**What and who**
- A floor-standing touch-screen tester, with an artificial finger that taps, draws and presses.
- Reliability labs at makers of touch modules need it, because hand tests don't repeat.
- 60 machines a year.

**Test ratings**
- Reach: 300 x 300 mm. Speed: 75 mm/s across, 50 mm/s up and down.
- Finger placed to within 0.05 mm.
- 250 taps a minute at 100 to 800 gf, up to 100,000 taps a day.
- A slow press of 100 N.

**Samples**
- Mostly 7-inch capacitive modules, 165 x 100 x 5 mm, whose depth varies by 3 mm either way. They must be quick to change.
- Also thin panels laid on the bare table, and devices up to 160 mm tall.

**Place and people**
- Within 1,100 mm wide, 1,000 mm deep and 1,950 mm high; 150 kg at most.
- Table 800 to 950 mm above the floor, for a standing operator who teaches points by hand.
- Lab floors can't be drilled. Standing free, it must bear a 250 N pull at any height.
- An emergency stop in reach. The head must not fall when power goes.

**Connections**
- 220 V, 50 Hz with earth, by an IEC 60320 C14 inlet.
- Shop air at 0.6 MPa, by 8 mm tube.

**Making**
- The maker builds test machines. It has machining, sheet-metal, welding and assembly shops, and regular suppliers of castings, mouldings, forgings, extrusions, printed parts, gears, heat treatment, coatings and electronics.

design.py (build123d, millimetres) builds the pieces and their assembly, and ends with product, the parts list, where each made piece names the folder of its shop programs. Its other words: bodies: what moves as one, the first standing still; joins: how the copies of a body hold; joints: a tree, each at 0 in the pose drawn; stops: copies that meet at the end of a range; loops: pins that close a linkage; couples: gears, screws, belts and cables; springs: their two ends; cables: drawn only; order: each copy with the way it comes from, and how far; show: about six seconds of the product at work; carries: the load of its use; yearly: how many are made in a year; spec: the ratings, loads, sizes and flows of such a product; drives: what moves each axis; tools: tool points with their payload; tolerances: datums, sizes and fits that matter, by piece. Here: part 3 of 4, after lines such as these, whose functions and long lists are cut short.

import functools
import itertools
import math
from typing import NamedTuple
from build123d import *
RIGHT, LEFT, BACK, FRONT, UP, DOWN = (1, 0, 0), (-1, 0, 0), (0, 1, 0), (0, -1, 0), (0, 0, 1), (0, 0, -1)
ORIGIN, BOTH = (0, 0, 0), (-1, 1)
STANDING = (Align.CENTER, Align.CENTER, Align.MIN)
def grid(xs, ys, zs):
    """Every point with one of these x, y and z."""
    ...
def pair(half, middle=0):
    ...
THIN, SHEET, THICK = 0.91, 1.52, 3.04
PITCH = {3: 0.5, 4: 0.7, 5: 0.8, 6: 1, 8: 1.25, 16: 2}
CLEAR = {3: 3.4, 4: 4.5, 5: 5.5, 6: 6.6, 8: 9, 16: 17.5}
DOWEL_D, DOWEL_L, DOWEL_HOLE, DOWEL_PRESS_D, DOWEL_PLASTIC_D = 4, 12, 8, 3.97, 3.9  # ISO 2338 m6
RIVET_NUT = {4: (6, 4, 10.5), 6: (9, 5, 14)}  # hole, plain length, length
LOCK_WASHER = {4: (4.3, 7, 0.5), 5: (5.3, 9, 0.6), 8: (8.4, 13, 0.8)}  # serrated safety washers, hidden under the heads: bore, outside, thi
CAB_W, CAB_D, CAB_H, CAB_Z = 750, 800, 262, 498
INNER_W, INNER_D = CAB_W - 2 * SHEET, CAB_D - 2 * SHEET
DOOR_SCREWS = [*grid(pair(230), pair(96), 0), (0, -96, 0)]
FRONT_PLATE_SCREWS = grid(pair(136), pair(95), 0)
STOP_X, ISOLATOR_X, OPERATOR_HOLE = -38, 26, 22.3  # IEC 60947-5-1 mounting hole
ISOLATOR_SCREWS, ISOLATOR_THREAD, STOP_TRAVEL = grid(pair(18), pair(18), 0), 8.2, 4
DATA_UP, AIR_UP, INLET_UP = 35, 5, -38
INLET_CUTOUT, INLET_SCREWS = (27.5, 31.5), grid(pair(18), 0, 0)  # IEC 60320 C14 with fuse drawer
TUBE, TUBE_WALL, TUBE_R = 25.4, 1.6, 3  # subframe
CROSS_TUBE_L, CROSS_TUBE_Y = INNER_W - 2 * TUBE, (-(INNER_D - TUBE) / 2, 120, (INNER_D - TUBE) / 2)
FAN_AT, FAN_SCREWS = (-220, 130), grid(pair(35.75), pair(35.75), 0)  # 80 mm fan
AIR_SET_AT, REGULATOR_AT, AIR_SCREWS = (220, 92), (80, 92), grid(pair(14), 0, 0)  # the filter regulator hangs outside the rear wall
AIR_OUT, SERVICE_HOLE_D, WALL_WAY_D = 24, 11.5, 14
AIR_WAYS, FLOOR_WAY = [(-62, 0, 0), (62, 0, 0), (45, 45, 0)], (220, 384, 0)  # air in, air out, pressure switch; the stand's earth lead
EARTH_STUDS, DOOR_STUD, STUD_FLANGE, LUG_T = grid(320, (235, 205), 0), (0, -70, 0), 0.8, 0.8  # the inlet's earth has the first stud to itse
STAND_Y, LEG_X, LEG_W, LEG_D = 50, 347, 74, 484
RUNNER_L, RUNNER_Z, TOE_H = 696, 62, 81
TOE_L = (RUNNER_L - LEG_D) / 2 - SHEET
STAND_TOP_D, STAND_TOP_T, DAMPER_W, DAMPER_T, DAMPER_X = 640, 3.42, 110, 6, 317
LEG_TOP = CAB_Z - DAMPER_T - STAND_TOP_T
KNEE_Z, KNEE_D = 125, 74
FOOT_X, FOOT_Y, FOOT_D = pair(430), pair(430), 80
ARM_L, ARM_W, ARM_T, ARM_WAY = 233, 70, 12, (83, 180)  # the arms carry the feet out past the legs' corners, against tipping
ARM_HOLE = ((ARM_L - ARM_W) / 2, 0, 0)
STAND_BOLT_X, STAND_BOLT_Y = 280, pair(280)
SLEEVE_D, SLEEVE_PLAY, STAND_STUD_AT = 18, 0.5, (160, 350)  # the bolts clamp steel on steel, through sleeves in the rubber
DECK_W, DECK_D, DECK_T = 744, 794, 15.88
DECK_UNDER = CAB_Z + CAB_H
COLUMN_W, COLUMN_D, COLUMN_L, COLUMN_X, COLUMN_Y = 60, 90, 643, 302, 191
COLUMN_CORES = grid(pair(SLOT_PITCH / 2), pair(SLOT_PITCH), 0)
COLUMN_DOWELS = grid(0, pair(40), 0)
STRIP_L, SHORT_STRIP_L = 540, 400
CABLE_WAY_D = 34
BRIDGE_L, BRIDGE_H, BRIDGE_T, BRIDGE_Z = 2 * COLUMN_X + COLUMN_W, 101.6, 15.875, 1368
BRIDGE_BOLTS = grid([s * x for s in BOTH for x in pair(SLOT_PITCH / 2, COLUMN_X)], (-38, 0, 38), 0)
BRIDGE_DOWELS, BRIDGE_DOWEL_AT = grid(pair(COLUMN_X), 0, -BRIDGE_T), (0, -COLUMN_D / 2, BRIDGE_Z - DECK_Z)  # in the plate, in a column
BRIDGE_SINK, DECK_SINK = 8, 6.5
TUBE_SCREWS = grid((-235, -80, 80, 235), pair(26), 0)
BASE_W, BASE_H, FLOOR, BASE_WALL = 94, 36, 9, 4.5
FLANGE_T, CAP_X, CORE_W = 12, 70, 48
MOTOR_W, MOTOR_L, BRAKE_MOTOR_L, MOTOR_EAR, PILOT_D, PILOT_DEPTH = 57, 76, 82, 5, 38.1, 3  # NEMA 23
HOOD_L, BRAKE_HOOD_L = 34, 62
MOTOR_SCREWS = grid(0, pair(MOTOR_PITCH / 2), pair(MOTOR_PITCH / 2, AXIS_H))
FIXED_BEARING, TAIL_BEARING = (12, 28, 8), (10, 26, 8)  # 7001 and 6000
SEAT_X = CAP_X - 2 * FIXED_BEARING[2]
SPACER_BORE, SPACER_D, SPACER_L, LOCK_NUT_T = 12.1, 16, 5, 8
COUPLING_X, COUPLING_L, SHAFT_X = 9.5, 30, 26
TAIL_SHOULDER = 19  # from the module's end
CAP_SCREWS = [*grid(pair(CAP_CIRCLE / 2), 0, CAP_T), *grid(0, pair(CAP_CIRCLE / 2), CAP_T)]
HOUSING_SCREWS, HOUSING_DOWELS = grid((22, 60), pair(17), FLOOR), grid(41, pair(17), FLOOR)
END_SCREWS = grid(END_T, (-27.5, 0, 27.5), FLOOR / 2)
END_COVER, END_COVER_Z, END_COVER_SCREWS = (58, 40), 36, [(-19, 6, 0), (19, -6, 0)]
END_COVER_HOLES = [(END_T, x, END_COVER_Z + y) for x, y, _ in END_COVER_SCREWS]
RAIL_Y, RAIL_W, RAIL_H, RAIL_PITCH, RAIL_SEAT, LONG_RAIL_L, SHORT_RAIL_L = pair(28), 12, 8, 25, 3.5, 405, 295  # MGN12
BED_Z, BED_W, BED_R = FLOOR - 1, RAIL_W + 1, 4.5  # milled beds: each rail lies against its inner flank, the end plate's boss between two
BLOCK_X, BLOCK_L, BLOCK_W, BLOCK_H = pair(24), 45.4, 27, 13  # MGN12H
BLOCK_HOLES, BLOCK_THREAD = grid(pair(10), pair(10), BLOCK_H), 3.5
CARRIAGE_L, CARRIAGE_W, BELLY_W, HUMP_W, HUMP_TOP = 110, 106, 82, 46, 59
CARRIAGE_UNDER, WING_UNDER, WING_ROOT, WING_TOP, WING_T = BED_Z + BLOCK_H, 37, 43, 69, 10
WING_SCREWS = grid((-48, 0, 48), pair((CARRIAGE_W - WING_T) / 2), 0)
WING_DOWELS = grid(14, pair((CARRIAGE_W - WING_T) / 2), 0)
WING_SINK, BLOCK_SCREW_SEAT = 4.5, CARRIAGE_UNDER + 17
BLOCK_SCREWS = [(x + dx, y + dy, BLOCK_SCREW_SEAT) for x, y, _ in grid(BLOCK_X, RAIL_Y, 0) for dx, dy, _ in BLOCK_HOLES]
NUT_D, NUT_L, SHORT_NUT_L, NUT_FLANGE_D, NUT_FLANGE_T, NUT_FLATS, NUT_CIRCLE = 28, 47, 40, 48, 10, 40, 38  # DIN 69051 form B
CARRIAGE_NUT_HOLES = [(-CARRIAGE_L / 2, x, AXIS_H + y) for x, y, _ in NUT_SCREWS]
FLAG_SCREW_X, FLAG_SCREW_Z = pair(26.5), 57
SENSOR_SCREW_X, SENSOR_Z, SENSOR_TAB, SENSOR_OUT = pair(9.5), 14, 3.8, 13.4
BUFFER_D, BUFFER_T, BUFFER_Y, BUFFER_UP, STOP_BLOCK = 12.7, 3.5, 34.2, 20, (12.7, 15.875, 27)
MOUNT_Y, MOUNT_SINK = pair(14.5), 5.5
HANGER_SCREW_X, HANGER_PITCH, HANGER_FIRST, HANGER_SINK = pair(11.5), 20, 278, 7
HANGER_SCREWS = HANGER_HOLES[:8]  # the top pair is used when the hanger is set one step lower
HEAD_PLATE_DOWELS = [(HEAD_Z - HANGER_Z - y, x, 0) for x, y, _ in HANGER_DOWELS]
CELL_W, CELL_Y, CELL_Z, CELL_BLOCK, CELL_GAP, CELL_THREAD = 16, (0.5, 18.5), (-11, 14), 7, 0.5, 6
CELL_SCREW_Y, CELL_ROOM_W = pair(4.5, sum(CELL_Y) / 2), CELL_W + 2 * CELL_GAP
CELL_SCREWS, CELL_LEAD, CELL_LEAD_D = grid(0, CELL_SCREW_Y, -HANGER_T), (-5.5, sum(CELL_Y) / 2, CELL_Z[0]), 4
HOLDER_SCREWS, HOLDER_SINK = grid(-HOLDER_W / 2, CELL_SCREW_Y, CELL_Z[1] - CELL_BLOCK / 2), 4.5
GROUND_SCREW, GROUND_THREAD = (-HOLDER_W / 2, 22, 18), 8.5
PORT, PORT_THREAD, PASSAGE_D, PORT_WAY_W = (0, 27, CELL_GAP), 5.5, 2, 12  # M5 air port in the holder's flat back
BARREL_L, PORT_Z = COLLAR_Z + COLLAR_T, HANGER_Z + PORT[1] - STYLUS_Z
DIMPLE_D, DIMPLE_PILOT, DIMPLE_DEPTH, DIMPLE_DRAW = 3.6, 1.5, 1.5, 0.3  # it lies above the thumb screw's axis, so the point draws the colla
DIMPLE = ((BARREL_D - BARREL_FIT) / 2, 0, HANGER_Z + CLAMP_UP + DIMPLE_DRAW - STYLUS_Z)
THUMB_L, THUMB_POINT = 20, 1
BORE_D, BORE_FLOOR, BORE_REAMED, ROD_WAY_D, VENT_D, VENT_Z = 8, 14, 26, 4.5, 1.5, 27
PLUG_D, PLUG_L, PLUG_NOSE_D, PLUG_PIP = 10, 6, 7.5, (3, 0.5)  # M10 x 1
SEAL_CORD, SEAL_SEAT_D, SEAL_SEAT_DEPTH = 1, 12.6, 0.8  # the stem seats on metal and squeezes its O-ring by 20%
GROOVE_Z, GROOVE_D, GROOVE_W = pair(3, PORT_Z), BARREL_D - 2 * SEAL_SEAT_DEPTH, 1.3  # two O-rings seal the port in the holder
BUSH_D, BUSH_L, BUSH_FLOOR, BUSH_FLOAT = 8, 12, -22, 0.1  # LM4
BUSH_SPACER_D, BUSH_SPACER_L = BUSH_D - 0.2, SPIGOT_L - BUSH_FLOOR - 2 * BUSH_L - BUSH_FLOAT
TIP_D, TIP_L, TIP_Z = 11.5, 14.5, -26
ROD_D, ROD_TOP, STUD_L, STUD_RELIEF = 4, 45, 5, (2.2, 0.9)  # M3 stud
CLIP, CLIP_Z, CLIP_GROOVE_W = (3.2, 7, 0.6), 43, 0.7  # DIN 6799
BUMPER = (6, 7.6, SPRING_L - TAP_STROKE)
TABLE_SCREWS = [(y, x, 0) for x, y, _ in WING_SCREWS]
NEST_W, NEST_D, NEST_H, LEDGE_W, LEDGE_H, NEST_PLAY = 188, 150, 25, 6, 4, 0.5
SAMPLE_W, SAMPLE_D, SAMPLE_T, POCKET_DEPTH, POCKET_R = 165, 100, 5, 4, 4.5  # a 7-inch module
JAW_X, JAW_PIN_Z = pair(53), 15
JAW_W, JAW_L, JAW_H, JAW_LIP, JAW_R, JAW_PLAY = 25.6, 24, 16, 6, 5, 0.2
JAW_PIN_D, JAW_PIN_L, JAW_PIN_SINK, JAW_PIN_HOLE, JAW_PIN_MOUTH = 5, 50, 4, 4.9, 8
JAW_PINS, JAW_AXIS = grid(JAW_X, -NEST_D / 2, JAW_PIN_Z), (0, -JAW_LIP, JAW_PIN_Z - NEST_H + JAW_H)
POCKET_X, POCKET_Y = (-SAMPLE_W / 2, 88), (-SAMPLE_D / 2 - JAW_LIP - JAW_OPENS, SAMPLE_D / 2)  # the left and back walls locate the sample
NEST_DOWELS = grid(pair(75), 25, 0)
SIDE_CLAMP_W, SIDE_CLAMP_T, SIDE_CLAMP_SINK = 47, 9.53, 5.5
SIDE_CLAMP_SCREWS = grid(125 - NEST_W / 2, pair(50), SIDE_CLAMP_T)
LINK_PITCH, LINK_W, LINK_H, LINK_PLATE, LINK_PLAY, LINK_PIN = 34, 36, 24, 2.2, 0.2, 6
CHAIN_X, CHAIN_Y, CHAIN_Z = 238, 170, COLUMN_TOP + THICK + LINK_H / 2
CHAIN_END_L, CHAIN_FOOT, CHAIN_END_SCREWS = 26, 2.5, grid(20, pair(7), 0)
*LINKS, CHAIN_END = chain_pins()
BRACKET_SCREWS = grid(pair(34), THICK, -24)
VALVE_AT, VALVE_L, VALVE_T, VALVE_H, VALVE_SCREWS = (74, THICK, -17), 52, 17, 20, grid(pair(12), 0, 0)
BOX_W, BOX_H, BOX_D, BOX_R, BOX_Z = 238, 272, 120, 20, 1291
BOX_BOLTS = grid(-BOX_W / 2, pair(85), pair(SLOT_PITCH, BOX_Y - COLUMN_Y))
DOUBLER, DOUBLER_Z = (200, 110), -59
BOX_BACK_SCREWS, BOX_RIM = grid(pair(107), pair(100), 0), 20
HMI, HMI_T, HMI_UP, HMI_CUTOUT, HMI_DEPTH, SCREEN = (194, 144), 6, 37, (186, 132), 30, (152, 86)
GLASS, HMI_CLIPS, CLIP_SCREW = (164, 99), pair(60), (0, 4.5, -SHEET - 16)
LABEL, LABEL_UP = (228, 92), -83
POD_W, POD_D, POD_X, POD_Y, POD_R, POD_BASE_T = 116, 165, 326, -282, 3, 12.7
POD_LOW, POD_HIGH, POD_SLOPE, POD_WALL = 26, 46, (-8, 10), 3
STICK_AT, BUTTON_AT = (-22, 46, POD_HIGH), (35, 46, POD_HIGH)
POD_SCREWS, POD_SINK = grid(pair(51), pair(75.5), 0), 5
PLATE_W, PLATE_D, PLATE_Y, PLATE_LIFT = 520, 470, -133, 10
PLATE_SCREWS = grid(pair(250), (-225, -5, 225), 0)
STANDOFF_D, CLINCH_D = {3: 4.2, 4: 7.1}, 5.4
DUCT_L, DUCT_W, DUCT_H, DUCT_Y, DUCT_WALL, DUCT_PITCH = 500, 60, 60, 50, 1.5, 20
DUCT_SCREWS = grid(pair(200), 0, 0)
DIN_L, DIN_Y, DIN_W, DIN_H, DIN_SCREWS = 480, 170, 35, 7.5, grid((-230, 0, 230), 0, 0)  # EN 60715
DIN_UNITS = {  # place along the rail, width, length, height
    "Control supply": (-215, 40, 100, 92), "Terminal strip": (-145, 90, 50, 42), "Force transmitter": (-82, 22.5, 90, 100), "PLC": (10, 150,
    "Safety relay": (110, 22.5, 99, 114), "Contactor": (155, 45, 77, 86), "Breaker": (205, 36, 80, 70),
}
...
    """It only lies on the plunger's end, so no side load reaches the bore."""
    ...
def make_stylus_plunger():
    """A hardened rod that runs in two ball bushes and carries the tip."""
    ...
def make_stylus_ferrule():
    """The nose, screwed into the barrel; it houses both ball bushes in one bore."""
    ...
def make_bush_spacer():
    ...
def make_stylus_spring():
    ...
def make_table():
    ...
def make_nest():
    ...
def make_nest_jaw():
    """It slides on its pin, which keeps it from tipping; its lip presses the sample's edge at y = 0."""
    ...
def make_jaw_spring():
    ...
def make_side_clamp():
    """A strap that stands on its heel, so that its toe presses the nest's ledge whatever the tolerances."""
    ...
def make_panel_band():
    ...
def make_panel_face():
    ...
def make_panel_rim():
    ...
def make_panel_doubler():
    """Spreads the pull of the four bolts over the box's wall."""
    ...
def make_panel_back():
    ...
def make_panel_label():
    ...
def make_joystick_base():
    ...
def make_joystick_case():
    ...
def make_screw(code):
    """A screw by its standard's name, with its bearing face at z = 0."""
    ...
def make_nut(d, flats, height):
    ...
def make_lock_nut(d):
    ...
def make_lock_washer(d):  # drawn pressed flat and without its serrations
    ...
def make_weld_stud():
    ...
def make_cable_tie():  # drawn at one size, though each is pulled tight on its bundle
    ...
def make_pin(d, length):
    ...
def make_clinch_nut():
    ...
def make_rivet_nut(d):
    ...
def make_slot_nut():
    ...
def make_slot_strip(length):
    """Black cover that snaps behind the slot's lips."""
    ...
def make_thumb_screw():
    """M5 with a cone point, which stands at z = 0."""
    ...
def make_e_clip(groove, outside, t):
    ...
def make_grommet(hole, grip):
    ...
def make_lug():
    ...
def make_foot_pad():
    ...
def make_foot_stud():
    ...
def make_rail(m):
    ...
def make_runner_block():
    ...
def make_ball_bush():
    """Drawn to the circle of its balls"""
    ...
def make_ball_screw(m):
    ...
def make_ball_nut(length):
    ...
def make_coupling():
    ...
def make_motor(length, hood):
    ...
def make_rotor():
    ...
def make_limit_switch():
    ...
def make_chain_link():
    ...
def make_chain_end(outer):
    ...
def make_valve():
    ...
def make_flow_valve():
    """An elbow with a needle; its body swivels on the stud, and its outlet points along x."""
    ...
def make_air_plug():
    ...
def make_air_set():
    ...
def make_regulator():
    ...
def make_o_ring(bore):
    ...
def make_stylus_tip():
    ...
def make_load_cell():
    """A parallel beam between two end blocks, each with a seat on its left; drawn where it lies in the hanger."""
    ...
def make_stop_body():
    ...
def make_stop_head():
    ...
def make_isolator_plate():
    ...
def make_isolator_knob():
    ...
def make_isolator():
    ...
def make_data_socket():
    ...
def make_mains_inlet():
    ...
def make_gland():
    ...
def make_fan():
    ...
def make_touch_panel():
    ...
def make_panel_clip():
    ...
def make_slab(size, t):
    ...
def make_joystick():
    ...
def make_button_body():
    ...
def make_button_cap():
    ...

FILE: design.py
def make_din_rail():
    with BuildPart() as part:
        along_x(symmetric([(13.5, 0), (13.5, DIN_H - 1), (DIN_W / 2, DIN_H - 1), (DIN_W / 2, DIN_H), (12.5, DIN_H), (12.5, 1)]), *pair(DIN_L / 2))
        holes(DIN_SCREWS, UP, CLEAR[4], 1)
    return part.part


def make_din_unit(name):
    """A stepped case with a row of terminal screws on each shoulder, and hooks for the rail."""
    _, width, length, height = DIN_UNITS[name]
    hook, shoulder, count = DIN_W / 2, max(0.7 * height, 34), int(width // 7.5)
    with BuildPart() as part:
        along_x(symmetric([(hook, 0), (hook, -1), (hook - 0.5, -1), (hook, -4), (length / 2, -4), (length / 2, shoulder), (length / 2 - 14, shoulder),
                           (length / 2 - 14, height)]), *pair(width / 2))
        holes(grid([width / count * (k + 0.5) - width / 2 for k in range(count)], pair(length / 2 - 7), shoulder), DOWN, 4.5, 4)
    return part.part


def make_driver():
    with BuildPart() as part:
        block(pair(17), pair(59), (0, 3))
        block((-7, 17), pair(51), (3, DRIVER_H - 10))
        for y in range(-48, 49, 12):
            block((-17, -7), pair(1, y), (3, DRIVER_H - 10))
        for y in ((-46, -14), (10, 46)):  # signal and power plugs
            block((0, 12), y, (DRIVER_H - 10, DRIVER_H))
        holes(DRIVER_SCREWS, UP, CLEAR[4], 3)
    return part.part


def make_motor_supply():
    width, length, height = SUPPLY
    with BuildPart() as part:
        Box(*SUPPLY, align=STANDING)
        block(pair(width / 2 - 2), (length / 2 - 16, length / 2), (22, height), Mode.SUBTRACT)
        holes(grid(range(-40, 41, 10), length / 2 - 8, 22), DOWN, 6, 3)
        with Locations((15, -55, height)), PolarLocations(19, 8):  # fan grille
            Box(18, 6, 3, mode=Mode.SUBTRACT)
        holes(SUPPLY_SCREWS, UP, 4, 5.5)
    return part.part


def make_mains_filter():
    with BuildPart() as part:
        block(pair(32), pair(8), (0, 1))
        block(pair(21), pair(30), (0, 29))
        holes(FILTER_SCREWS, UP, CLEAR[4], 1)
    return part.part


def make_earth_bar():
    with BuildPart() as part:
        Box(102, 10, 8, align=STANDING)
        bosses(grid(EARTH_WAYS, 0, 8), UP, 6, 3)
        holes(EARTH_BAR_SCREWS, UP, CLEAR[4], 8)
    return part.part


def make_duct():
    w = DUCT_W / 2
    with BuildPart() as part:
        along_x(symmetric([(w, 0), (w, DUCT_H - 2), (w + 0.5, DUCT_H - 2), (w, DUCT_H), (w - DUCT_WALL, DUCT_H), (w - DUCT_WALL, DUCT_WALL)]), *pair(DUCT_L / 2))
        with Locations((0, 0, 8)), GridLocations(DUCT_PITCH, 0, DUCT_L // DUCT_PITCH, 1):
            Box(11, 2 * DUCT_W, DUCT_H, align=STANDING, mode=Mode.SUBTRACT)
        holes(DUCT_SCREWS, UP, CLEAR[4], DUCT_WALL)
    return part.part


def make_duct_cover():
    w = DUCT_W / 2
    with BuildPart() as part:
        along_x(symmetric([(w + 0.5, 0), (w + 0.5, -2), (w, -2), (w + 0.5, -5), (w + 1.7, -5), (w + 1.7, 1.2)]), *pair(DUCT_L / 2))
    return part.part


# ================================================================ Assembly

SCREWS = {
    "Stand bolt": "ISO4762 M8x25", "Door screw": "ISO7380 M4x12", "Front plate screw": "ISO7380 M4x12", "Deck screw": "ISO4762 M6x25",
    "Column bolt": "ISO4762 M8x30", "Column top screw": "ISO7380 M8x16", "Bridge bolt": "ISO4762 M6x16", "Tube screw": "ISO4762 M4x16", "Panel bolt": "ISO7380 M6x12",
    "Rail screw": "ISO4762 M3x10", "Block screw": "ISO4762 M3x20", "Flange screw": "ISO4762 M5x20", "Cap screw": "ISO4762 M3x10",
    "Housing screw": "ISO10642 M5x20", "Motor screw": "ISO4762 M4x12", "End screw": "ISO7380 M4x20", "Cover screw": "ISO7380 M3x6",
    "Lid screw": "ISO7380 M4x10", "Stop screw": "ISO4762 M6x35", "Switch screw": "ISO4762 M3x8", "Flag screw": "ISO7380 M3x6",
    "Module screw": "ISO4762 M5x12", "Wing screw": "ISO4762 M4x12", "Hanger screw": "ISO4762 M4x16", "Holder screw": "ISO4762 M4x12",
    "Cell screw": "ISO7380 M4x10", "Side clamp screw": "ISO4762 M5x12", "Chain screw": "ISO7380 M4x12",
    "Bracket screw": "ISO7380 M4x10", "Valve screw": "ISO4762 M3x20", "Panel back screw": "ISO7380 M4x12", "Case screw": "TAPPING 2.9x16",
    "Joystick base screw": "ISO4762 M5x25", "Plate screw": "ISO7380 M4x8", "Unit screw": "ISO7380 M4x8", "Earth bar screw": "ISO7380 M4x12",
    "Supply screw": "ISO7380 M4x6", "Fan screw": "ISO7380 M4x35", "Air unit screw": "ISO7380 M4x8", "Isolator screw": "ISO4762 M3x12",
    "Inlet screw": "ISO7380 M3x8", "Earth screw": "ISO7380 M4x8", "Board screw": "ISO7380 M3x6", "Clip screw": "ISO4762 M4x16",
}
BRIGHT_SCREWS = ("Door screw", "Front plate screw", "Cover screw", "Panel back screw", "Column top screw", "Fan screw", "Air unit screw",
                 "Motor screw", "Wing screw", "Lid screw", "End screw")
# These carry a load or an earth on too short a grip to keep their preload by stretch, so each lies on a lock washer of its size.
LOCKED = {"Air unit screw": 4, "Earth screw": 4, "Plate screw": 4, "Supply screw": 4, "Unit screw": 4, "Column top screw": 8,
          "Module screw": 5, "Lid screw": 4, "Bracket screw": 4}


def places(place, points, way=UP):
    return [place * at(p, way) for p in points]


def screws(name, *groups):
    """Copies of a screw; each group is a place, the points of the seats, and the way that the heads face."""
    lift = Pos(0, 0, LOCK_WASHER[LOCKED[name]][2] if name in LOCKED else 0)
    return [p * lift * make_screw(SCREWS[name]) for group in groups for p in places(*group)]


def lock_washers(name):
    return [p * make_lock_washer(LOCKED[name]) for group in SEATS[name] for p in places(*group)]


def dowels(place, points, way=UP):
    """The places of dowels that stand out of a face along a way."""
    return [p * Pos(0, 0, -DOWEL_HOLE) for p in places(place, points, way)]


def raised(points, by):
    return shifted(points, (0, 0, by))


STAND_BOLTS = shifted(grid(pair(STAND_BOLT_X), STAND_BOLT_Y, 0), (0, STAND_Y, 0))
FEET = shifted(grid(FOOT_X, FOOT_Y, 0), (0, STAND_Y, 0))
FOOT_ARMS = [at((x, y, RUNNER_Z - ARM_T), UP, (math.copysign(ARM_WAY[0], x), math.copysign(ARM_WAY[1], y), 0)) * Pos(-ARM_HOLE[0], 0, 0)
             for x, y, _ in FEET]
LEG_SIDES = [(x, s) for x in pair(LEG_X) for s in BOTH]
STOP, ISOLATOR = SWITCHES * Pos(STOP_X, 0, 0), SWITCHES * Pos(ISOLATOR_X, 0, 0)
DATA_SOCKET, AIR_PLUG, INLET = (SOCKETS * Pos(0, up, 0) for up in (DATA_UP, AIR_UP, INLET_UP))
BEHIND = at((0, 0, -SHEET), DOWN)
COLUMN_TOPS = [column * Pos(0, 0, COLUMN_L + THICK) for column in COLUMNS]
STRIPS = [(column * place, way, column is COLUMNS[1] and way == RIGHT) for column in COLUMNS for place, (_, way) in zip(SLOT_PLACES, SLOTS)]
CHAIN_ENDS = [Pos(CHAIN_X, CHAIN_Y, CHAIN_Z), CHAIN_END]
TUB_LUGS = [CABINET * at(p, UP, LEFT) for p in raised(EARTH_STUDS, SHEET)]
DOOR_STUDS = [door * at(DOOR_STUD, DOWN, (-s, 0, 0)) for door, s in zip(DOORS, BOTH)]
DOOR_LUGS = [stud * Pos(0, 0, STUD_FLANGE) for stud in DOOR_STUDS]
DECK_LUG, HEAD_LUG = DECK * Pos(DECK_EARTH) * at((0, 0, -DECK_T), DOWN, FRONT), HANGER * at(GROUND_SCREW, LEFT, DOWN)
STAND_STUD = at((*STAND_STUD_AT, LEG_TOP), DOWN)
STAND_LUG = STAND_STUD * Pos(0, 0, STUD_FLANGE)
Z_TIES = [Z_AXIS.place * at((x, -BASE_W / 2, 6.3), FRONT) for x in (480, 300, 130)]
Y_TIES = places(Y_AXIS.place, grid((440, 290, 140, 60), -86, 0))
MAINS_TIES = [CABINET * at((340, y, SHEET), UP, BACK) for y in (190, 0, -190)]
BOX_BACK = BOX * at((0, 0, SHEET - BOX_D), DOWN)
COVERS = [*((door, DOOR_SCREWS) for door in DOORS), (FRONT_PLATE, FRONT_PLATE_SCREWS), (BOX_BACK, BOX_BACK_SCREWS)]
TOUCH_PANEL = BOX * Pos(0, HMI_UP, 0)
PANEL_CLIPS = [TOUCH_PANEL * at((x, s * HMI_CUTOUT[1] / 2, 0), UP, (s, 0, 0)) for s in BOTH for x in HMI_CLIPS]

PISTON, FLOW_VALVE = STYLUS * Pos(0, 0, ROD_TOP), HANGER * at(PORT, DOWN, LEFT)
THUMB_SCREW = STYLUS * Pos(DIMPLE) * at(((THUMB_POINT - DIMPLE_D) / 2 + DIMPLE_DRAW, 0, -DIMPLE_DRAW), RIGHT)
JAWS = places(TABLE, grid(JAW_X, -SAMPLE_D / 2, NEST_H - JAW_H))
JAW_SPRINGS = places(TABLE, grid(JAW_X, POCKET_Y[0], JAW_PIN_Z), BACK)
SIDE_CLAMPS = [TABLE * at((s * NEST_W / 2, 0, 0), UP, (s, 0, 0)) for s in BOTH]
SEATS = {  # of the screws that lie on lock washers
    "Air unit screw": [(AIR_SET * BEHIND, AIR_SCREWS), (REGULATOR * BEHIND, AIR_SCREWS)],
    "Earth screw": [(p, [(0, 0, LUG_T)]) for p in (DECK_LUG, HEAD_LUG)],
    "Plate screw": [(PLATE, PLATE_SCREWS)],
    "Supply screw": [(PLATE * Pos(SUPPLY_AT) * BEHIND, SUPPLY_SCREWS)],
    "Unit screw": [(PLATE * Pos(0, DIN_Y, 1), DIN_SCREWS), (PLATE * Pos(0, DUCT_Y, DUCT_WALL), DUCT_SCREWS),
                   (PLATE * Pos(FILTER_AT), raised(FILTER_SCREWS, 1)), *((p, raised(DRIVER_SCREWS, 3)) for p in places(PLATE, DRIVERS))],
    "Column top screw": [(p, COLUMN_CORES) for p in COLUMN_TOPS],
    "Module screw": [(m.place, raised(m.mount_screws, FLOOR - MOUNT_SINK)) for m in MODULES],
    "Lid screw": [(m.place, m.lid_screws) for m in MODULES],
    "Bracket screw": [(BRACKET, BRACKET_SCREWS, BACK)],
}


def on_din_rail(name):
    return PLATE * Pos(DIN_UNITS[name][0], DIN_Y, DIN_H) * make_din_unit(name)


if __name__ == "__main__":
    leg_skin, toe_cap, toe_end, sole, knee_panel = make_leg_skin(), make_toe_cap(), make_toe_end(), make_sole(), make_knee_panel()
    foot_pad, foot_stud, damping_strip, column = make_foot_pad(), make_foot_stud(), make_damping_strip(), make_column()
    side_door, door_frame, side_tube, cross_tube = make_side_door(), make_door_frame(), make_side_tube(), make_cross_tube()
    carriage, motor_housing, end_plate, end_cover = make_carriage(), make_motor_housing(), make_end_plate(), make_end_cover()
    bearing_cap, bearing_spacer, flag, coupling = make_bearing_cap(), make_bearing_spacer(), make_flag(), make_coupling()
    long_rail, short_rail, runner_block, ball_nut = make_rail(X_AXIS), make_rail(Z_AXIS), make_runner_block(), make_ball_nut(NUT_L)
    motor, rotor, limit_switch, chain_link = make_motor(MOTOR_L, HOOD_L), make_rotor(), make_limit_switch(), make_chain_link()
    joystick_base, joystick_case, slot_nut, clinch_nut = make_joystick_base(), make_joystick_case(), make_slot_nut(), make_clinch_nut()
    slot_strip, short_strip, dowel, m4_nut = make_slot_strip(STRIP_L), make_slot_strip(SHORT_STRIP_L), make_pin(DOWEL_D, DOWEL_L), make_lock_nut(4)
    assembly = Compound(children=[
        *[wall_at((x + s * LEG_W / 2, STAND_Y, RUNNER_Z), (-s, 0, 0)) * leg_skin for x, s in LEG_SIDES],  # Leg skin
        *[Pos(x, STAND_Y + s * (LEG_D + TOE_L) / 2, RUNNER_Z + TOE_H) * toe_cap for x, s in LEG_SIDES],  # Toe cap
        *[wall_at((x, STAND_Y + s * RUNNER_L / 2, RUNNER_Z), (0, -s, 0)) * toe_end for x, s in LEG_SIDES],  # Toe end
        *[Pos(x, STAND_Y, RUNNER_Z) * sole for x in pair(LEG_X)],  # Sole
        *[p * make_foot_arm() for p in FOOT_ARMS],  # Foot arm
        *[Pos(p) * make_nut(16, 24, 13) for p in raised(FEET, RUNNER_Z)],  # Weld nut
        *[wall_at((0, STAND_Y + s * KNEE_D / 2, KNEE_Z), (0, -s, 0)) * knee_panel for s in BOTH],  # Knee panel
        Pos(0, STAND_Y, LEG_TOP) * make_stand_top(),  # Stand top-1
        *[Pos(p) * foot_pad for p in FEET],  # Foot pad
        *[Pos(p) * foot_stud for p in FEET],  # Foot stud
        *[at(p, DOWN) * make_nut(16, 24, 8) for p in raised(FEET, RUNNER_Z - ARM_T)],  # Foot nut
        *[at((s * DAMPER_X, STAND_Y, CAB_Z - DAMPER_T), UP, (s, 0, 0)) * damping_strip for s in BOTH],  # Damping strip
        *[CABINET * Pos(p) * make_ring(CLEAR[8], SLEEVE_D, DAMPER_T) for p in raised(STAND_BOLTS, -DAMPER_T)],  # Stand sleeve
        STAND_STUD * make_weld_stud(),  # Stand stud-1
        *[CABINET * Pos(p) * make_ring(8.4, 16, 1.6) for p in raised(STAND_BOLTS, SHEET)],  # Stand washer
        *screws("Stand bolt", (CABINET, raised(STAND_BOLTS, SHEET + 1.6))),  # Stand bolt
        *[at(p, DOWN) * make_lock_nut(8) for p in raised(STAND_BOLTS, LEG_TOP)],  # Stand nut

        CABINET * make_tub(),  # Tub-1
        FRONT_WALL * make_front_wall(),  # Front wall-1
        REAR_WALL * make_rear_wall(),  # Rear wall-1
        SWITCHES * make_switch_pan(),  # Switch pan-1
        SOCKETS * make_socket_pan(),  # Socket pan-1
        *[door * Pos(0, 0, -THICK) * door_frame for door in DOORS],  # Door frame
        FRONT_PLATE * Pos(0, 0, -THICK) * make_front_frame(),  # Front frame-1
        *[at((x, 0, DECK_UNDER - TUBE / 2), UP, BACK) * side_tube for x in pair((INNER_W - TUBE) / 2)],  # Side tube
        *[Pos(0, y, DECK_UNDER - TUBE / 2) * cross_tube for y in CROSS_TUBE_Y],  # Cross tube
        *[Pos(p) * make_rivet_nut(6) for p in raised(DECK_SCREWS, DECK_UNDER)],  # Rivet nut
        *[p * make_rivet_nut(4) for cover in COVERS for p in places(*cover)],  # Frame nut
        *[door * side_door for door in DOORS],  # Side door
        *screws("Door screw", *((door, raised(DOOR_SCREWS, SHEET)) for door in DOORS)),  # Door screw
        FRONT_PLATE * make_front_plate(),  # Front plate-1
        *screws("Front plate screw", (FRONT_PLATE, raised(FRONT_PLATE_SCREWS, THIN))),  # Front plate screw
        DECK * make_deck(),  # Deck-1
        *screws("Deck screw", (DECK, raised(DECK_SCREWS, -DECK_SINK))),  # Deck screw
        DECK * Pos(DECK_Y_WAY) * make_grommet(DECK_Y_WAY_D, DECK_T),  # Deck grommet-1
        *[p * make_grommet(CABLE_WAY_D, DECK_T) for p in places(DECK, raised(DECK_COLUMN_WAYS, -DECK_T), DOWN)],  # Riser grommet
        *[p * make_grommet(WALL_WAY_D, SHEET) for p in (*places(AIR_SET, AIR_WAYS), CABINET * at(FLOOR_WAY, DOWN))],  # Wall grommet

        STOP * make_stop_body(),  # Stop button-1
        STOP * make_stop_head(),  # Stop button head-1
        STOP * BEHIND * make_nut(22, 27, 6),  # Stop button nut-1
        ISOLATOR * make_isolator_plate(),  # Isolator plate-1
        ISOLATOR * make_isolator_knob(),  # Isolator knob-1
        ISOLATOR * Pos(0, 0, -SHEET) * make_isolator(),  # Isolator-1
        *screws("Isolator screw", (ISOLATOR * BEHIND, raised(ISOLATOR_SCREWS, 3))),  # Isolator screw
        DATA_SOCKET * make_data_socket(),  # Data socket-1
        AIR_PLUG * make_air_plug(),  # Air plug-1
        *[p * BEHIND * make_nut(16, 19, 4) for p in (DATA_SOCKET, AIR_PLUG)],  # Socket nut
        INLET * make_mains_inlet(),  # Mains inlet-1
        *screws("Inlet screw", (INLET, raised(INLET_SCREWS, 3))),  # Inlet screw
        *[p * make_nut(3, 5.5, 2.4) for p in places(INLET * BEHIND, INLET_SCREWS)],  # Inlet nut
        *[p * make_gland() for p in GLANDS],  # Conduit gland
        *[p * BEHIND * make_nut(20, 26, 6) for p in GLANDS],  # Gland nut
        FAN * make_fan(),  # Fan-1
        *screws("Fan screw", (FAN * BEHIND, FAN_SCREWS)),  # Fan screw
        *[p * m4_nut for p in places(FAN, raised(FAN_SCREWS, 25))],  # Fan nut
        AIR_SET * make_air_set(),  # Air set-1
        REGULATOR * make_regulator(),  # Force regulator-1
        *lock_washers("Air unit screw"),  # Air unit lock washer
        *screws("Air unit screw", *SEATS["Air unit screw"]),  # Air unit screw
        *[p * make_pin(4, 12) for p in places(CABINET, EARTH_STUDS)],  # Earth stud
        *[p * make_weld_stud() for p in DOOR_STUDS],  # Door stud
        *[p * make_lug() for p in (*TUB_LUGS, *DOOR_LUGS, DECK_LUG, HEAD_LUG, STAND_LUG)],  # Earth lug
        *[p * Pos(0, 0, LUG_T) * m4_nut for p in (*TUB_LUGS, *DOOR_LUGS, STAND_LUG)],  # Earth nut
        *lock_washers("Earth screw"),  # Earth lock washer
        *screws("Earth screw", *SEATS["Earth screw"]),  # Earth screw
        *[p * make_cable_tie() for p in (*Z_TIES, *MAINS_TIES, *Y_TIES)],  # Cable tie

        *[CABINET * Pos(p) * make_ring(4, STANDOFF_D[4], PLATE_LIFT) for p in shifted(PLATE_SCREWS, (0, PLATE_Y, 0))],  # Plate standoff
        PLATE * make_mounting_plate(),  # Mounting plate-1
        *lock_washers("Plate screw"),  # Plate lock washer
        *screws("Plate screw", *SEATS["Plate screw"]),  # Plate screw
        *[p * clinch_nut for p in places(PLATE, raised(PLATE_NUTS, -SHEET), DOWN)],  # Clinch nut
        PLATE * Pos(0, DIN_Y, 0) * make_din_rail(),  # DIN rail-1
        on_din_rail("Control supply"),  # Control supply-1
        on_din_rail("Terminal strip"),  # Terminal strip-1
        on_din_rail("Force transmitter"),  # Force transmitter-1
        on_din_rail("PLC"),  # PLC-1
        on_din_rail("Safety relay"),  # Safety relay-1
        on_din_rail("Contactor"),  # Contactor-1
        on_din_rail("Breaker"),  # Breaker-1
        PLATE * Pos(0, DUCT_Y, 0) * make_duct(),  # Duct-1
        PLATE * Pos(0, DUCT_Y, DUCT_H) * make_duct_cover(),  # Duct cover-1
        *[p * make_driver() for p in places(PLATE, DRIVERS)],  # Stepper driver
        PLATE * Pos(SUPPLY_AT) * make_motor_supply(),  # Motor supply-1
        *lock_washers("Supply screw"),  # Supply lock washer
        *screws("Supply screw", *SEATS["Supply screw"]),  # Supply screw
        PLATE * Pos(FILTER_AT) * make_mains_filter(),  # Mains filter-1
        *lock_washers("Unit screw"),  # Unit lock washer
        *screws("Unit screw", *SEATS["Unit screw"]),  # Unit screw
        PLATE * Pos(EARTH_BAR_AT) * make_earth_bar(),  # Earth bar-1
        *screws("Earth bar screw", (PLATE * Pos(EARTH_BAR_AT), raised(EARTH_BAR_SCREWS, 8))),  # Earth bar screw
        *[p * make_ring(3, STANDOFF_D[3], 8) for p in places(PLATE, raised(BOARD_POSTS, -SHEET))],  # Board standoff
        PLATE * Pos(BOARD_AT) * make_interface_board(),  # Interface board-1
        *screws("Board screw", (PLATE * Pos(BOARD_AT), raised(BOARD_SCREWS, BOARD_T))),  # Board screw

        *[p * column for p in COLUMNS],  # Column
        *[p * dowel for place in COLUMNS for p in dowels(place, COLUMN_DOWELS, DOWN)],  # Column dowel
        *[p * dowel for place in COLUMNS for p in dowels(place, [BRIDGE_DOWEL_AT], FRONT)],  # Bridge dowel
        *screws("Column bolt", (DECK, raised(DECK_COLUMN_BOLTS, -DECK_T), DOWN)),  # Column bolt
        *[p * slot_strip for p, _, short in STRIPS if not short],  # Slot strip
        *[p * short_strip for p, _, short in STRIPS if short],  # Short slot strip
        *[BRIDGE * at(p, UP, BACK) * slot_nut for p in raised(BRIDGE_BOLTS, -BRIDGE_T)],  # Slot nut
        *[BOX * at(p, RIGHT) * slot_nut for p in BOX_BOLTS],  # Slot nut
        BRIDGE * make_bridge_plate(),  # Bridge plate-1
        *screws("Bridge bolt", (BRIDGE, raised(BRIDGE_BOLTS, -BRIDGE_SINK))),  # Bridge bolt
        BRIDGE * Pos(0, 0, -BRIDGE_T) * make_bridge_tube(),  # Bridge tube-1
        *screws("Tube screw", (BRIDGE, raised(TUBE_SCREWS, -BRIDGE_SINK))),  # Tube screw
        COLUMNS[0] * Pos(0, 0, COLUMN_L) * make_column_cap(),  # Column cap-1
        COLUMNS[1] * Pos(0, 0, COLUMN_L) * make_chain_tray(),  # Chain tray-1
        *lock_washers("Column top screw"),  # Column top lock washer
        *screws("Column top screw", *SEATS["Column top screw"]),  # Column top screw
        *[p * make_grommet(CABLE_WAY_D, THICK) for p in COLUMN_TOPS],  # Column grommet

        X_AXIS.place * make_x_base(),  # X base-1
        Y_AXIS.place * make_y_base(),  # Y base-1
        Z_AXIS.place * make_z_base(),  # Z base-1
        X_AXIS.place * make_x_lid(),  # X lid-1
        Y_AXIS.place * make_y_lid(),  # Y lid-1
        Z_AXIS.place * make_z_lid(),  # Z lid-1
        *lock_washers("Lid screw"),  # Lid lock washer
        *screws("Lid screw", *SEATS["Lid screw"]),  # Lid screw
        *lock_washers("Module screw"),  # Module lock washer
        *screws("Module screw", *SEATS["Module screw"]),  # Module screw
        *[p * dowel for m in MODULES for p in dowels(m.place, m.dowels)],  # Module dowel
        *[m.place * Pos(m.middle, y, BED_Z) * long_rail for m in MODULES[:2] for y in RAIL_Y],  # Long rail
        *[Z_AXIS.place * Pos(Z_AXIS.middle, y, BED_Z) * short_rail for y in RAIL_Y],  # Short rail
        *screws("Rail screw", *((m.place, raised(m.rail_screws, RAIL_SEAT)) for m in MODULES)),  # Rail screw
        *[p * runner_block for m in MODULES for p in places(m.carriage, grid(BLOCK_X, RAIL_Y, BED_Z))],  # Runner block
        *[m.carriage * carriage for m in MODULES],  # Carriage
        *[p * dowel for m in MODULES for p in dowels(m.carriage, raised(WING_DOWELS, WING_TOP))],  # Wing dowel
        *screws("Block screw", *((m.carriage, BLOCK_SCREWS) for m in MODULES)),  # Block screw
        X_AXIS.on_axis(0) * make_ball_screw(X_AXIS),  # X ball screw-1
        Y_AXIS.on_axis(0) * make_ball_screw(Y_AXIS),  # Y ball screw-1
        Z_AXIS.on_axis(0) * make_ball_screw(Z_AXIS),  # Z ball screw-1
        X_AXIS.on_axis(X_AXIS.drawn - CARRIAGE_L / 2) * ball_nut,  # X ball nut-1
        Y_AXIS.on_axis(Y_AXIS.drawn - CARRIAGE_L / 2) * ball_nut,  # Y ball nut-1
        Z_AXIS.on_axis(Z_AXIS.drawn - CARRIAGE_L / 2) * make_ball_nut(SHORT_NUT_L),  # Z ball nut-1
        *screws("Flange screw", *((m.carriage * Pos(-NUT_FLANGE_T, 0, 0), CARRIAGE_NUT_HOLES, LEFT) for m in MODULES)),  # Flange screw
        *[m.place * motor_housing for m in MODULES],  # Motor housing
        *[p * dowel for m in MODULES for p in dowels(m.place, HOUSING_DOWELS)],  # Housing dowel
        *screws("Housing screw", *((m.place, raised(HOUSING_SCREWS, -FLOOR), DOWN) for m in MODULES)),  # Housing screw
        *[m.on_axis(SEAT_X + k * FIXED_BEARING[2]) * make_ring(FIXED_BEARING[0], 18, FIXED_BEARING[2]) for m in MODULES for k in (0, 1)],  # Fixed bearing inner ring
        *[m.on_axis(SEAT_X + k * FIXED_BEARING[2]) * make_ring(18.06, *FIXED_BEARING[1:]) for m in MODULES for k in (0, 1)],  # Fixed bearing outer ring
        *[m.on_axis(m.length - TAIL_SHOULDER) * make_ring(TAIL_BEARING[0], 15.1, TAIL_BEARING[2]) for m in MODULES],  # Tail bearing inner ring
        *[m.on_axis(m.length - TAIL_SHOULDER) * make_ring(15.16, *TAIL_BEARING[1:]) for m in MODULES],  # Tail bearing outer ring
        *[m.on_axis(m.length - TAIL_SHOULDER + TAIL_BEARING[2]) * make_e_clip(8, 16, 1) for m in MODULES],  # Tail clip
        *[m.on_axis(CAP_X) * bearing_cap for m in MODULES],  # Bearing cap
        *screws("Cap screw", *((m.on_axis(CAP_X), CAP_SCREWS) for m in MODULES)),  # Cap screw
        *[m.on_axis(SEAT_X - SPACER_L) * bearing_spacer for m in MODULES],  # Bearing spacer
        *[m.on_axis(SEAT_X - SPACER_L - LOCK_NUT_T) * make_nut(12, 19, LOCK_NUT_T) for m in MODULES],  # Bearing nut
        *[m.on_axis(COUPLING_X) * coupling for m in MODULES],  # Coupling
        X_AXIS.motor * motor,  # X motor-1
        Y_AXIS.motor * motor,  # Y motor-1
        Z_AXIS.motor * make_motor(BRAKE_MOTOR_L, BRAKE_HOOD_L),  # Z motor-1
        X_AXIS.motor * rotor,  # X rotor-1
        Y_AXIS.motor * rotor,  # Y rotor-1
        Z_AXIS.motor * rotor,  # Z rotor-1
        *screws("Motor screw", *((m.place * Pos(-MOTOR_EAR, 0, 0), MOTOR_SCREWS, LEFT) for m in MODULES)),  # Motor screw
        *[m.place * Pos(m.end, 0, 0) * end_plate for m in MODULES],  # End plate
        *screws("End screw", *((m.place * Pos(m.end, 0, 0), END_SCREWS, RIGHT) for m in MODULES)),  # End screw
        *[m.place * at((m.length, 0, END_COVER_Z), RIGHT) * end_cover for m in MODULES],  # End cover
        *screws("Cover screw", *((m.place * Pos(m.end + THIN, 0, 0), END_COVER_HOLES, RIGHT) for m in MODULES)),  # Cover screw
        *[p * make_stop_block() for m in MODULES for p in places(m.place, m.stop_blocks)],  # Stop block
        *[p * make_pin(BUFFER_D, BUFFER_T) for m in MODULES for p in m.buffers],  # Buffer
        *screws("Stop screw", *((m.place, raised(m.stop_blocks, STOP_BLOCK[2])) for m in MODULES)),  # Stop screw
        *[m.place * wall_at(p, m.outward) * limit_switch for m in MODULES for p in m.sensors],  # Limit switch
        *screws("Switch screw", *((m.place * Pos(0, m.side * SENSOR_TAB, 0), m.sensor_screws, m.outward) for m in MODULES)),  # Switch screw
        *[m.flag * flag for m in MODULES],  # Flag
        *screws("Flag screw", *((m.flag, grid(FLAG_SCREW_X, 0, THIN)) for m in MODULES)),  # Flag screw

        CHAIN_ENDS[0] * make_chain_end(False),  # Chain fixed end-1
        *[p * chain_link for p in LINKS],  # Chain link
        CHAIN_ENDS[1] * make_chain_end(True),  # Chain moving end-1
        *screws("Chain screw", *((p, raised(CHAIN_END_SCREWS, CHAIN_FOOT - LINK_H / 2)) for p in CHAIN_ENDS)),  # Chain screw
        *[p * m4_nut for end in CHAIN_ENDS for p in places(end, raised(CHAIN_END_SCREWS, -THICK - LINK_H / 2), DOWN)],  # Chain nut
        BRACKET * make_chain_bracket(),  # Chain bracket-1
        *lock_washers("Bracket screw"),  # Bracket lock washer
        *screws("Bracket screw", *SEATS["Bracket screw"]),  # Bracket screw
        VALVE * make_valve(),  # Tap valve-1
        *screws("Valve screw", (VALVE, raised(VALVE_SCREWS, VALVE_T))),  # Valve screw

        ADAPTER * make_adapter(),  # Adapter-1
        TABLE * make_table(),  # Table-1
        HEAD_PLATE * make_head_plate(),  # Head plate-1
        *screws("Wing screw", (ADAPTER, raised(WING_SCREWS, -WING_SINK)), (TABLE, raised(TABLE_SCREWS, -WING_SINK)), (HEAD_PLATE, raised(WING_SCREWS, -WING_SINK))),  # Wing screw
        *[p * dowel for p in dowels(HEAD_PLATE, HEAD_PLATE_DOWELS)],  # Hanger dowel
        HANGER * make_hanger(),  # Hanger-1
        *screws("Hanger screw", (HANGER, raised(HANGER_SCREWS, -HANGER_SINK))),  # Hanger screw
        HANGER * make_load_cell(),  # Load cell-1
        *screws("Cell screw", (HANGER, CELL_SCREWS, DOWN)),  # Cell screw
        HANGER * make_stylus_holder(),  # Stylus holder-1
        *screws("Holder screw", (HANGER * Pos(HOLDER_SINK, 0, 0), HOLDER_SCREWS, LEFT)),  # Holder screw
        FLOW_VALVE * make_flow_valve(),  # Flow valve-1
        THUMB_SCREW * make_thumb_screw(),  # Stylus screw-1
        STYLUS * make_stylus_barrel(),  # Stylus barrel-1
        *[STYLUS * Pos(0, 0, z) * make_o_ring(13) for z in GROOVE_Z],  # Port seal
        STYLUS * Pos(0, 0, BARREL_L - SEAL_SEAT_DEPTH / 2) * make_o_ring(PLUG_D),  # Stem seal-1
        STYLUS * Pos(0, 0, BARREL_L) * make_stylus_stem(),  # Stylus stem-1
        STYLUS * make_stylus_ferrule(),  # Stylus ferrule-1
        *[STYLUS * Pos(0, 0, BUSH_FLOOR + z) * make_ball_bush() for z in (0, BUSH_L + BUSH_SPACER_L)],  # Ball bush
        STYLUS * Pos(0, 0, BUSH_FLOOR + BUSH_L) * make_bush_spacer(),  # Bush spacer-1
        STYLUS * Pos(0, 0, BORE_FLOOR) * make_ring(*BUMPER),  # Stylus bumper-1
        STYLUS * Pos(0, 0, BORE_FLOOR) * make_stylus_spring(),  # Stylus spring-1
        STYLUS * make_stylus_plunger(),  # Stylus plunger-1
        STYLUS * Pos(0, 0, CLIP_Z) * make_e_clip(*CLIP),  # Plunger clip-1
        PISTON * make_stylus_piston(),  # Stylus piston-1
        STYLUS * Pos(0, 0, TIP_Z) * make_stylus_tip(),  # Stylus tip-1

        TABLE * make_nest(),  # Nest-1
        *[p * dowel for p in dowels(TABLE, NEST_DOWELS, DOWN)],  # Nest dowel
        *[p * make_nest_jaw() for p in JAWS],  # Nest jaw
        *[p * make_jaw_spring() for p in JAW_SPRINGS],  # Jaw spring

        *[p * make_pin(JAW_PIN_D, JAW_PIN_L) for p in places(TABLE * Pos(0, JAW_PIN_SINK, 0), JAW_PINS, BACK)],  # Jaw pin
        TABLE * Pos(0, 0, NEST_H - POCKET_DEPTH) * make_slab((SAMPLE_W, SAMPLE_D), SAMPLE_T),  # Sample-1
        *[p * make_side_clamp() for p in SIDE_CLAMPS],  # Side clamp
        *screws("Side clamp screw", *((p, raised(SIDE_CLAMP_SCREWS, -SIDE_CLAMP_SINK)) for p in SIDE_CLAMPS)),  # Side clamp screw

        BOX * make_panel_band(),  # Panel band-1
        BOX * make_panel_face(),  # Panel face-1
        BOX_BACK * Pos(0, 0, -THICK) * make_panel_rim(),  # Panel rim-1
        BOX_BACK * make_panel_back(),  # Panel back-1
        *screws("Panel back screw", (BOX_BACK, raised(BOX_BACK_SCREWS, SHEET))),  # Panel back screw
        BOX * at((SHEET - BOX_W / 2, 0, DOUBLER_Z), RIGHT) * make_panel_doubler(),  # Panel doubler-1
        *screws("Panel bolt", (BOX * Pos(SHEET + THICK, 0, 0), BOX_BOLTS, RIGHT)),  # Panel bolt
        BOX * Pos(0, LABEL_UP, 0) * make_panel_label(),  # Panel label-1
        TOUCH_PANEL * make_touch_panel(),  # Touch panel-1
        TOUCH_PANEL * Pos(0, 0, HMI_T - 2) * make_slab(GLASS, 1),  # Touch panel screen-1
        *[p * make_panel_clip() for p in PANEL_CLIPS],  # Panel clip
        *screws("Clip screw", *((p, [CLIP_SCREW], DOWN) for p in PANEL_CLIPS)),  # Clip screw

        *[pod * joystick_base for pod in PODS],  # Joystick base
        *[pod * joystick_case for pod in PODS],  # Joystick case
        *screws("Case screw", *((pod, raised(POD_SCREWS, POD_SINK - POD_BASE_T), DOWN) for pod in PODS)),  # Case screw
        *screws("Joystick base screw", (DECK, raised(DECK_POD_SCREWS, -DECK_T), DOWN)),  # Joystick base screw
        *[pod * Pos(STICK_AT) * make_joystick() for pod in PODS],  # Joystick
        *[pod * Pos(STICK_AT) * at((0, 0, -POD_WALL), DOWN) * make_nut(22, 27, 6) for pod in PODS],  # Joystick nut
        *[pod * Pos(BUTTON_AT) * make_button_body() for pod in PODS],  # Start button
        *[pod * Pos(BUTTON_AT) * make_button_cap() for pod in PODS],  # Start button cap
        *[pod * Pos(BUTTON_AT) * at((0, 0, -POD_WALL), DOWN) * make_nut(16, 19, 4) for pod in PODS],  # Start button nut
    ])


# ================================================================ Pieces

BLUE, PALE, CREAM, AMBER, BLACK = "#8aa3d0 paint", "#e4e5de anodised aluminium", "#f3eedd paint", "#e08a14 paint", "black plastic"
STEEL, PLATE_STEEL, ALLOY, PROFILE, SHEET_ALLOY = "steel DC01", "mild steel S235", "aluminium 6061-T6", "aluminium 6063-T6", "aluminium 5052-H32"
MADE = {
    (STEEL, BLUE): ["Leg skin", "Toe cap", "Toe end", "Knee panel", "Tub", "Front wall", "Rear wall", "Switch pan", "Socket pan", "Side door",
                    "Panel band", "Panel face", "Panel back"],
    (PLATE_STEEL, BLUE): ["Sole", "Foot arm", "Stand top", "Door frame", "Front frame", "Side tube", "Cross tube", "Panel rim", "Panel doubler"],
    (PLATE_STEEL, "#23272f paint"): ["Chain bracket"],
    (PLATE_STEEL, "blackened steel"): ["Hanger"],
    ("galvanised steel DX51D", "zinc steel"): ["Mounting plate"],
    ("stainless steel 304", "stainless steel"): ["Front plate", "Flag"],
    ("stainless steel 303", "stainless steel"): ["Stylus piston", "Bearing spacer"],
    ("hardened shaft steel", "steel"): ["Stylus plunger"],
    ("stainless spring steel 301", "stainless steel"): ["Stylus spring", "Jaw spring"],
    ("rubber NBR", "black rubber"): ["Damping strip"],
    (PROFILE, PALE): ["Column", "X base", "Y base", "Z base", "X lid", "Y lid", "Z lid"],
    (ALLOY, PALE): ["Bridge plate", "Bridge tube", "Carriage", "Motor housing", "End plate", "Adapter", "Head plate", "Stylus holder"],
    (ALLOY, "aluminium"): ["Deck", "Table", "Bearing cap", "Stop block", "Stylus ferrule", "Bush spacer", "Joystick base"],
    (ALLOY, "#d9cfa6 anodised aluminium"): ["Side clamp"],
    (SHEET_ALLOY, PALE): ["Column cap", "Chain tray", "End cover", "Panel label"],
    ("brass C360", AMBER): ["Stylus barrel", "Stylus stem"],
    ("acetal (POM)", BLACK): ["Nest", "Nest jaw"],
    ("PA12", CREAM): ["Joystick case"],
    ("FR4", "green plastic"): ["Interface board"],
}


def bought(name, material, finish, grams, *threads, **more):
    return {"bought": name, "material": material, "finish": finish, "grams": grams, **({"threads": list(threads)} if threads else {}), **more}


def thread(male, d, pitch, start, end, point=ORIGIN):
    return {"male": male, "d": d, "pitch": pitch, "from": [*point[:2], start], "to": [*point[:2], end]}


def panel_nut(d, pitch, height):
    return bought(f"lock nut M{d}x{pitch}", "brass", "nickel", 12 if d > 16 else 4, thread(False, d, pitch, 0, height))


def lock_washer(d):
    bore, outside, t = LOCK_WASHER[d]
    return bought(f"serrated conical lock washer for M{d}, {bore} x {outside} x {t}", "stainless spring steel 301", "stainless steel", {4: 0.1, 5: 0.2, 8: 0.5}[d])


def rivet_nut(d, grams):
    _, plain, length = RIVET_NUT[d]
    return bought(f"rivet nut M{d}, small countersunk head", "steel", "zinc steel", grams, thread(False, d, PITCH[d], -plain, -length))


def drive_pieces(m):
    screw = f"ball screw SFU16{m.lead:02d} C5 x {m.length - 33} with flanged nut, ends machined"
    motor = "stepper motor NEMA 23, " + ("1.0 N m, 3 A, with 24 V 4 W power-off brake" if m is Z_AXIS else "1.9 N m, 3 A")
    return {
        f"{m.name} ball screw": bought(screw, "steel", "steel", round(1.4 * (m.length - 60)), thread(True, 12, 1, 40, 52)),
        f"{m.name} ball nut": bought(screw, "steel", "steel", 210),
        f"{m.name} motor": bought(motor, "steel", "#1d2025 paint", 830),
        f"{m.name} rotor": bought(motor, "steel", "steel", 250),
    }


CHAIN, FOOT, ANGULAR = "energy chain 19 x 27, pitch 34", "levelling foot M16 x 70, pad 80", "angular contact ball bearing 7001 2RS, 12 x 28 x 8"
STOP_BUTTON, HANDLE = "emergency stop button 22 mm, 2 NC, 24 V 3 A", "handle 48 x 48 for cam switch"
HMI_UNIT, BUTTON = "touch panel 7 inch, 24 V 6 W", "push button 16 mm, 24 V 1 A"
PIECES = {
    **{name: {"folder": name.lower().replace(" ", "_"), "material": material, "finish": finish} for (material, finish), names in MADE.items() for name in names},
    **{name: {"bought": code, "finish": "stainless steel" if name in BRIGHT_SCREWS else "blackened steel"} for name, code in SCREWS.items()},
    **{name: {"bought": code} for name, code in {
        "Foot nut": "ISO4035 M16", "Stand washer": "ISO7089 M8", "Stand nut": "ISO7040 M8", "Inlet nut": "ISO4032 M3", "Fan nut": "ISO10511 M4",
        "Earth nut": "ISO10511 M4", "Chain nut": "ISO10511 M4", "Earth stud": "STUD M4x12", "Plate standoff": "STANDOFF M4x10", "Board standoff": "STANDOFF M3x8",
        "Clinch nut": "CLINCH M4", "Jaw pin": f"ISO2338 {JAW_PIN_D}x{JAW_PIN_L}", "Plunger clip": "DIN6799 3.2", "Port seal": "ORING 13x1",
        "Tail bearing inner ring": "BEARING 6000", "Tail bearing outer ring": "BEARING 6000", "Tail clip": "DIN6799 8", "Stem seal": "ORING 10x1"}.items()},
    **{f"{name} dowel": {"bought": f"ISO2338 {DOWEL_D}x{DOWEL_L}"} for name in ("Module", "Housing", "Wing", "Hanger", "Column", "Bridge", "Nest")},
    **{name.replace("screw", "lock washer"): lock_washer(d) for name, d in LOCKED.items()},
    **{name: piece for m in MODULES for name, piece in drive_pieces(m).items()},
    "Weld nut": bought("weld nut DIN 929 M16", "mild steel S235", BLUE, 28, thread(False, 16, 2, 0, 13)),
    "Rivet nut": rivet_nut(6, 3), "Frame nut": rivet_nut(4, 1.1),
    **dict.fromkeys(("Door stud", "Stand stud"), bought("earthing weld stud M4 x 10, flange 8", "mild steel S235", "steel", 1.2, thread(True, 4, 0.7, STUD_FLANGE, 10))),
    "Stand sleeve": bought(f"spacer sleeve {SLEEVE_D} x {DAMPER_T} for M8", "steel", "zinc steel", 9),
    "Cable tie": bought("cable tie 3.6 on a self-adhesive mount 12.5 x 12.5", "PA6", "white plastic", 0.5),
    "Slot nut": bought("T-slot nut M6 with spring ball, slot 8", "steel", "zinc steel", 9, thread(False, 6, 1, -1, -8.5)),
    "Foot pad": bought(FOOT, "PA6", BLACK, 90),
    "Foot stud": bought(FOOT, "steel", "zinc steel", 115, thread(True, 16, 2, 30, 91)),
    "Slot strip": bought(f"slot cover strip 8 x {STRIP_L}", "PP", BLACK, 7, flexible=True),
    "Short slot strip": bought(f"slot cover strip 8 x {SHORT_STRIP_L}", "PP", BLACK, 5, flexible=True),
    "Deck grommet": bought("cable grommet 22 for 16 mm plate", "rubber", "black rubber", 4),
    "Riser grommet": bought("cable grommet 34 for 16 mm plate", "rubber", "black rubber", 6),
    "Column grommet": bought("cable grommet 34 for 3 mm sheet", "rubber", "black rubber", 3),
    "Wall grommet": bought("cable grommet 14 for 1.5 mm sheet", "rubber", "black rubber", 0.6),
    "Long rail": bought(f"linear guide rail MGN12 x {LONG_RAIL_L}", "steel", "steel", 263),
    "Short rail": bought(f"linear guide rail MGN12 x {SHORT_RAIL_L}", "steel", "steel", 192),
    "Ball bush": bought("linear ball bearing LM4, 4 x 8 x 12, without seals", "steel", "steel", 2),
    "Runner block": bought("linear guide ball runner block MGN12H", "steel", "steel", 54, *(thread(False, 3, 0.5, BLOCK_H, BLOCK_H - BLOCK_THREAD, p) for p in BLOCK_HOLES)),
    "Fixed bearing inner ring": bought(ANGULAR, "steel", "steel", 7),
    "Fixed bearing outer ring": bought(ANGULAR, "steel", "steel", 15),
    "Bearing nut": bought("self-locking bearing nut M12 x 1, all metal, 19 across flats", "steel", "blackened steel", 12, thread(False, 12, 1, 0, LOCK_NUT_T)),
    "Coupling": bought("flexible clamp coupling 25 x 30, bores 8 and 10", "aluminium", "aluminium", 32),
    "Buffer": bought("self-adhesive polyurethane buffer 12.7 x 3.5", "TPU", BLACK, 0.5),
    "Limit switch": bought("slotted photoelectric sensor 24 V 0.5 W, NPN", "PBT", BLACK, 4),
    "Chain link": bought(CHAIN, "PA6", "#262b36 plastic", 9),
    "Chain fixed end": bought(CHAIN, "PA6", "#c9cbd0 plastic", 6),
    "Chain moving end": bought(CHAIN, "PA6", "#262b36 plastic", 6),
    "Tap valve": bought("3/2 solenoid valve 24 V 2 W, 4 ms, with throttle silencer and 4 mm push-in ports", "aluminium", "#2a303d paint", 55),
    "Flow valve": bought("meter-in speed controller for low pressure, elbow, M5 with gasket, for 4 mm tube", "brass", "nickel", 7, thread(True, 5, 0.8, 0, -4)),
    "Air plug": bought("bulkhead air coupling plug for 8 mm tube", "brass", "nickel", 45, thread(True, 16, 1, 0, -12)),
    "Air set": bought("air filter regulator G1/4 with 0.3 um element, shut-off and 24 V pressure switch", "aluminium", "light grey paint", 290, *(thread(False, 4, 0.7, 0, 8, p) for p in AIR_SCREWS)),
    "Force regulator": bought("proportional pressure regulator 0 to 0.5 MPa, 24 V 3 W", "aluminium", "light grey paint", 250, *(thread(False, 4, 0.7, 0, 8, p) for p in AIR_SCREWS)),
    "Stylus bumper": bought("polyurethane buffer sleeve 7.6 x 6 x 14", "TPU", BLACK, 0.3),
    "Stylus screw": bought("knurled thumb screw M5 x 20 with cone point", "stainless steel 303", "stainless steel", 6, thread(True, 5, 0.8, 2, THUMB_L)),
    "Stylus tip": bought("conductive silicone test finger, 80 Shore A, on an M3 brass socket", "silicone", "black rubber", 1.5, thread(False, 3, 0.5, 0, -STUD_L - 1)),
    "Load cell": bought("parallel-beam load cell 200 N, 5 V, with overload stops and screened lead", "stainless steel 304", "stainless steel", 42,
                        *(thread(False, 4, 0.7, CELL_Z[0], CELL_Z[0] + CELL_THREAD, p) for p in CELL_SCREWS),
                        *({"male": False, "d": 4, "pitch": 0.7, "from": [-CELL_ROOM_W / 2, y, z], "to": [0, y, z]} for _, y, z in HOLDER_SCREWS)),
    "Force transmitter": bought("DIN rail load cell transmitter 24 V 2 W, 1 kHz, 0 to 10 V, with limit output", "PA6", "light grey plastic", 110),
    "Sample": bought("touch module 7 inch, under test", "glass", "#15171c plastic", 130, prop=True),
    "Stop button": bought(STOP_BUTTON, "PA6", "#e6cf1e plastic", 35, thread(True, 22, 1, 0, -12)),
    "Stop button head": bought(STOP_BUTTON, "PA6", "#e0161c plastic", 12),
    "Stop button nut": panel_nut(22, 1, 6), "Joystick nut": panel_nut(22, 1, 6), "Start button nut": panel_nut(16, 1, 4),
    "Socket nut": panel_nut(16, 1, 4), "Gland nut": panel_nut(20, 1.5, 6),
    "Isolator plate": bought(HANDLE, "PA6", "#f08a14 plastic", 25, *(thread(False, 3, 0.5, 0, ISOLATOR_THREAD, p) for p in ISOLATOR_SCREWS)),
    "Isolator knob": bought(HANDLE, "PA6", "#c8140f plastic", 12),
    "Isolator": bought("mains cam switch, 2 poles, 230 V 20 A", "PA6", BLACK, 85),
    "Data socket": bought("circular connector GX16, 4 pins", "brass", "nickel", 14, thread(True, 16, 1, 0, -8)),
    "Mains inlet": bought("mains inlet IEC 60320 C14 with 5 A fuse, 250 V", "PA6", BLACK, 18),
    "Conduit gland": bought("cable gland M20 for corrugated conduit 18.5", "PA6", BLACK, 14, thread(True, 20, 1.5, 0, -10)),
    "Fan": bought("fan 80 x 25, 24 V 2 W", "PBT", BLACK, 75),
    "Earth lug": bought("ring terminal M4", "copper", "tin", 1),
    "DIN rail": bought(f"DIN rail 35 x 7.5 x {DIN_L}", "steel", "zinc steel", 165),
    "Control supply": bought("DIN rail power supply 230 V to 24 V 2.5 A", "PC", "light grey plastic", 330),
    "Terminal strip": bought("DIN rail terminal blocks, 12 ways, 24 A", "PA6", "grey plastic", 130),
    "PLC": bought("PLC 24 V 8 W, 3 pulse outputs with interpolation, 1 analogue input, 1 analogue output, RS-485", "PC", "dark grey plastic", 520),
    "Safety relay": bought("safety relay 24 V 2 W, 2 channels", "PA6", "#e6cf1e plastic", 190),
    "Contactor": bought("contactor 20 A, coil 24 V 3 W", "PA6", "light grey plastic", 340),
    "Breaker": bought("circuit breaker 230 V C6, 2 poles", "PA6", "white plastic", 210),
    "Duct": bought(f"slotted wiring duct 60 x 60 x {DUCT_L}", "PVC", "grey plastic", 125),
    "Duct cover": bought(f"cover for wiring duct 60 x {DUCT_L}", "PVC", "grey plastic", 62, flexible=True),
    "Stepper driver": bought("stepper driver with step and direction inputs, current set over RS-485, 20 to 50 V, 4.2 A peak", "aluminium", "black paint", 230),
    "Motor supply": bought("enclosed power supply 230 V to 36 V 9.7 A", "aluminium", "aluminium", 760, *(thread(False, 4, 0.7, 0, 5.5, p) for p in SUPPLY_SCREWS)),
    "Mains filter": bought("mains filter 250 V 6 A", "steel", "tin", 120),
    "Earth bar": bought("earth terminal bar, 8 ways", "brass", "brass", 66),
    "Touch panel": bought(HMI_UNIT, "ABS", "#6e7566 plastic", 520),
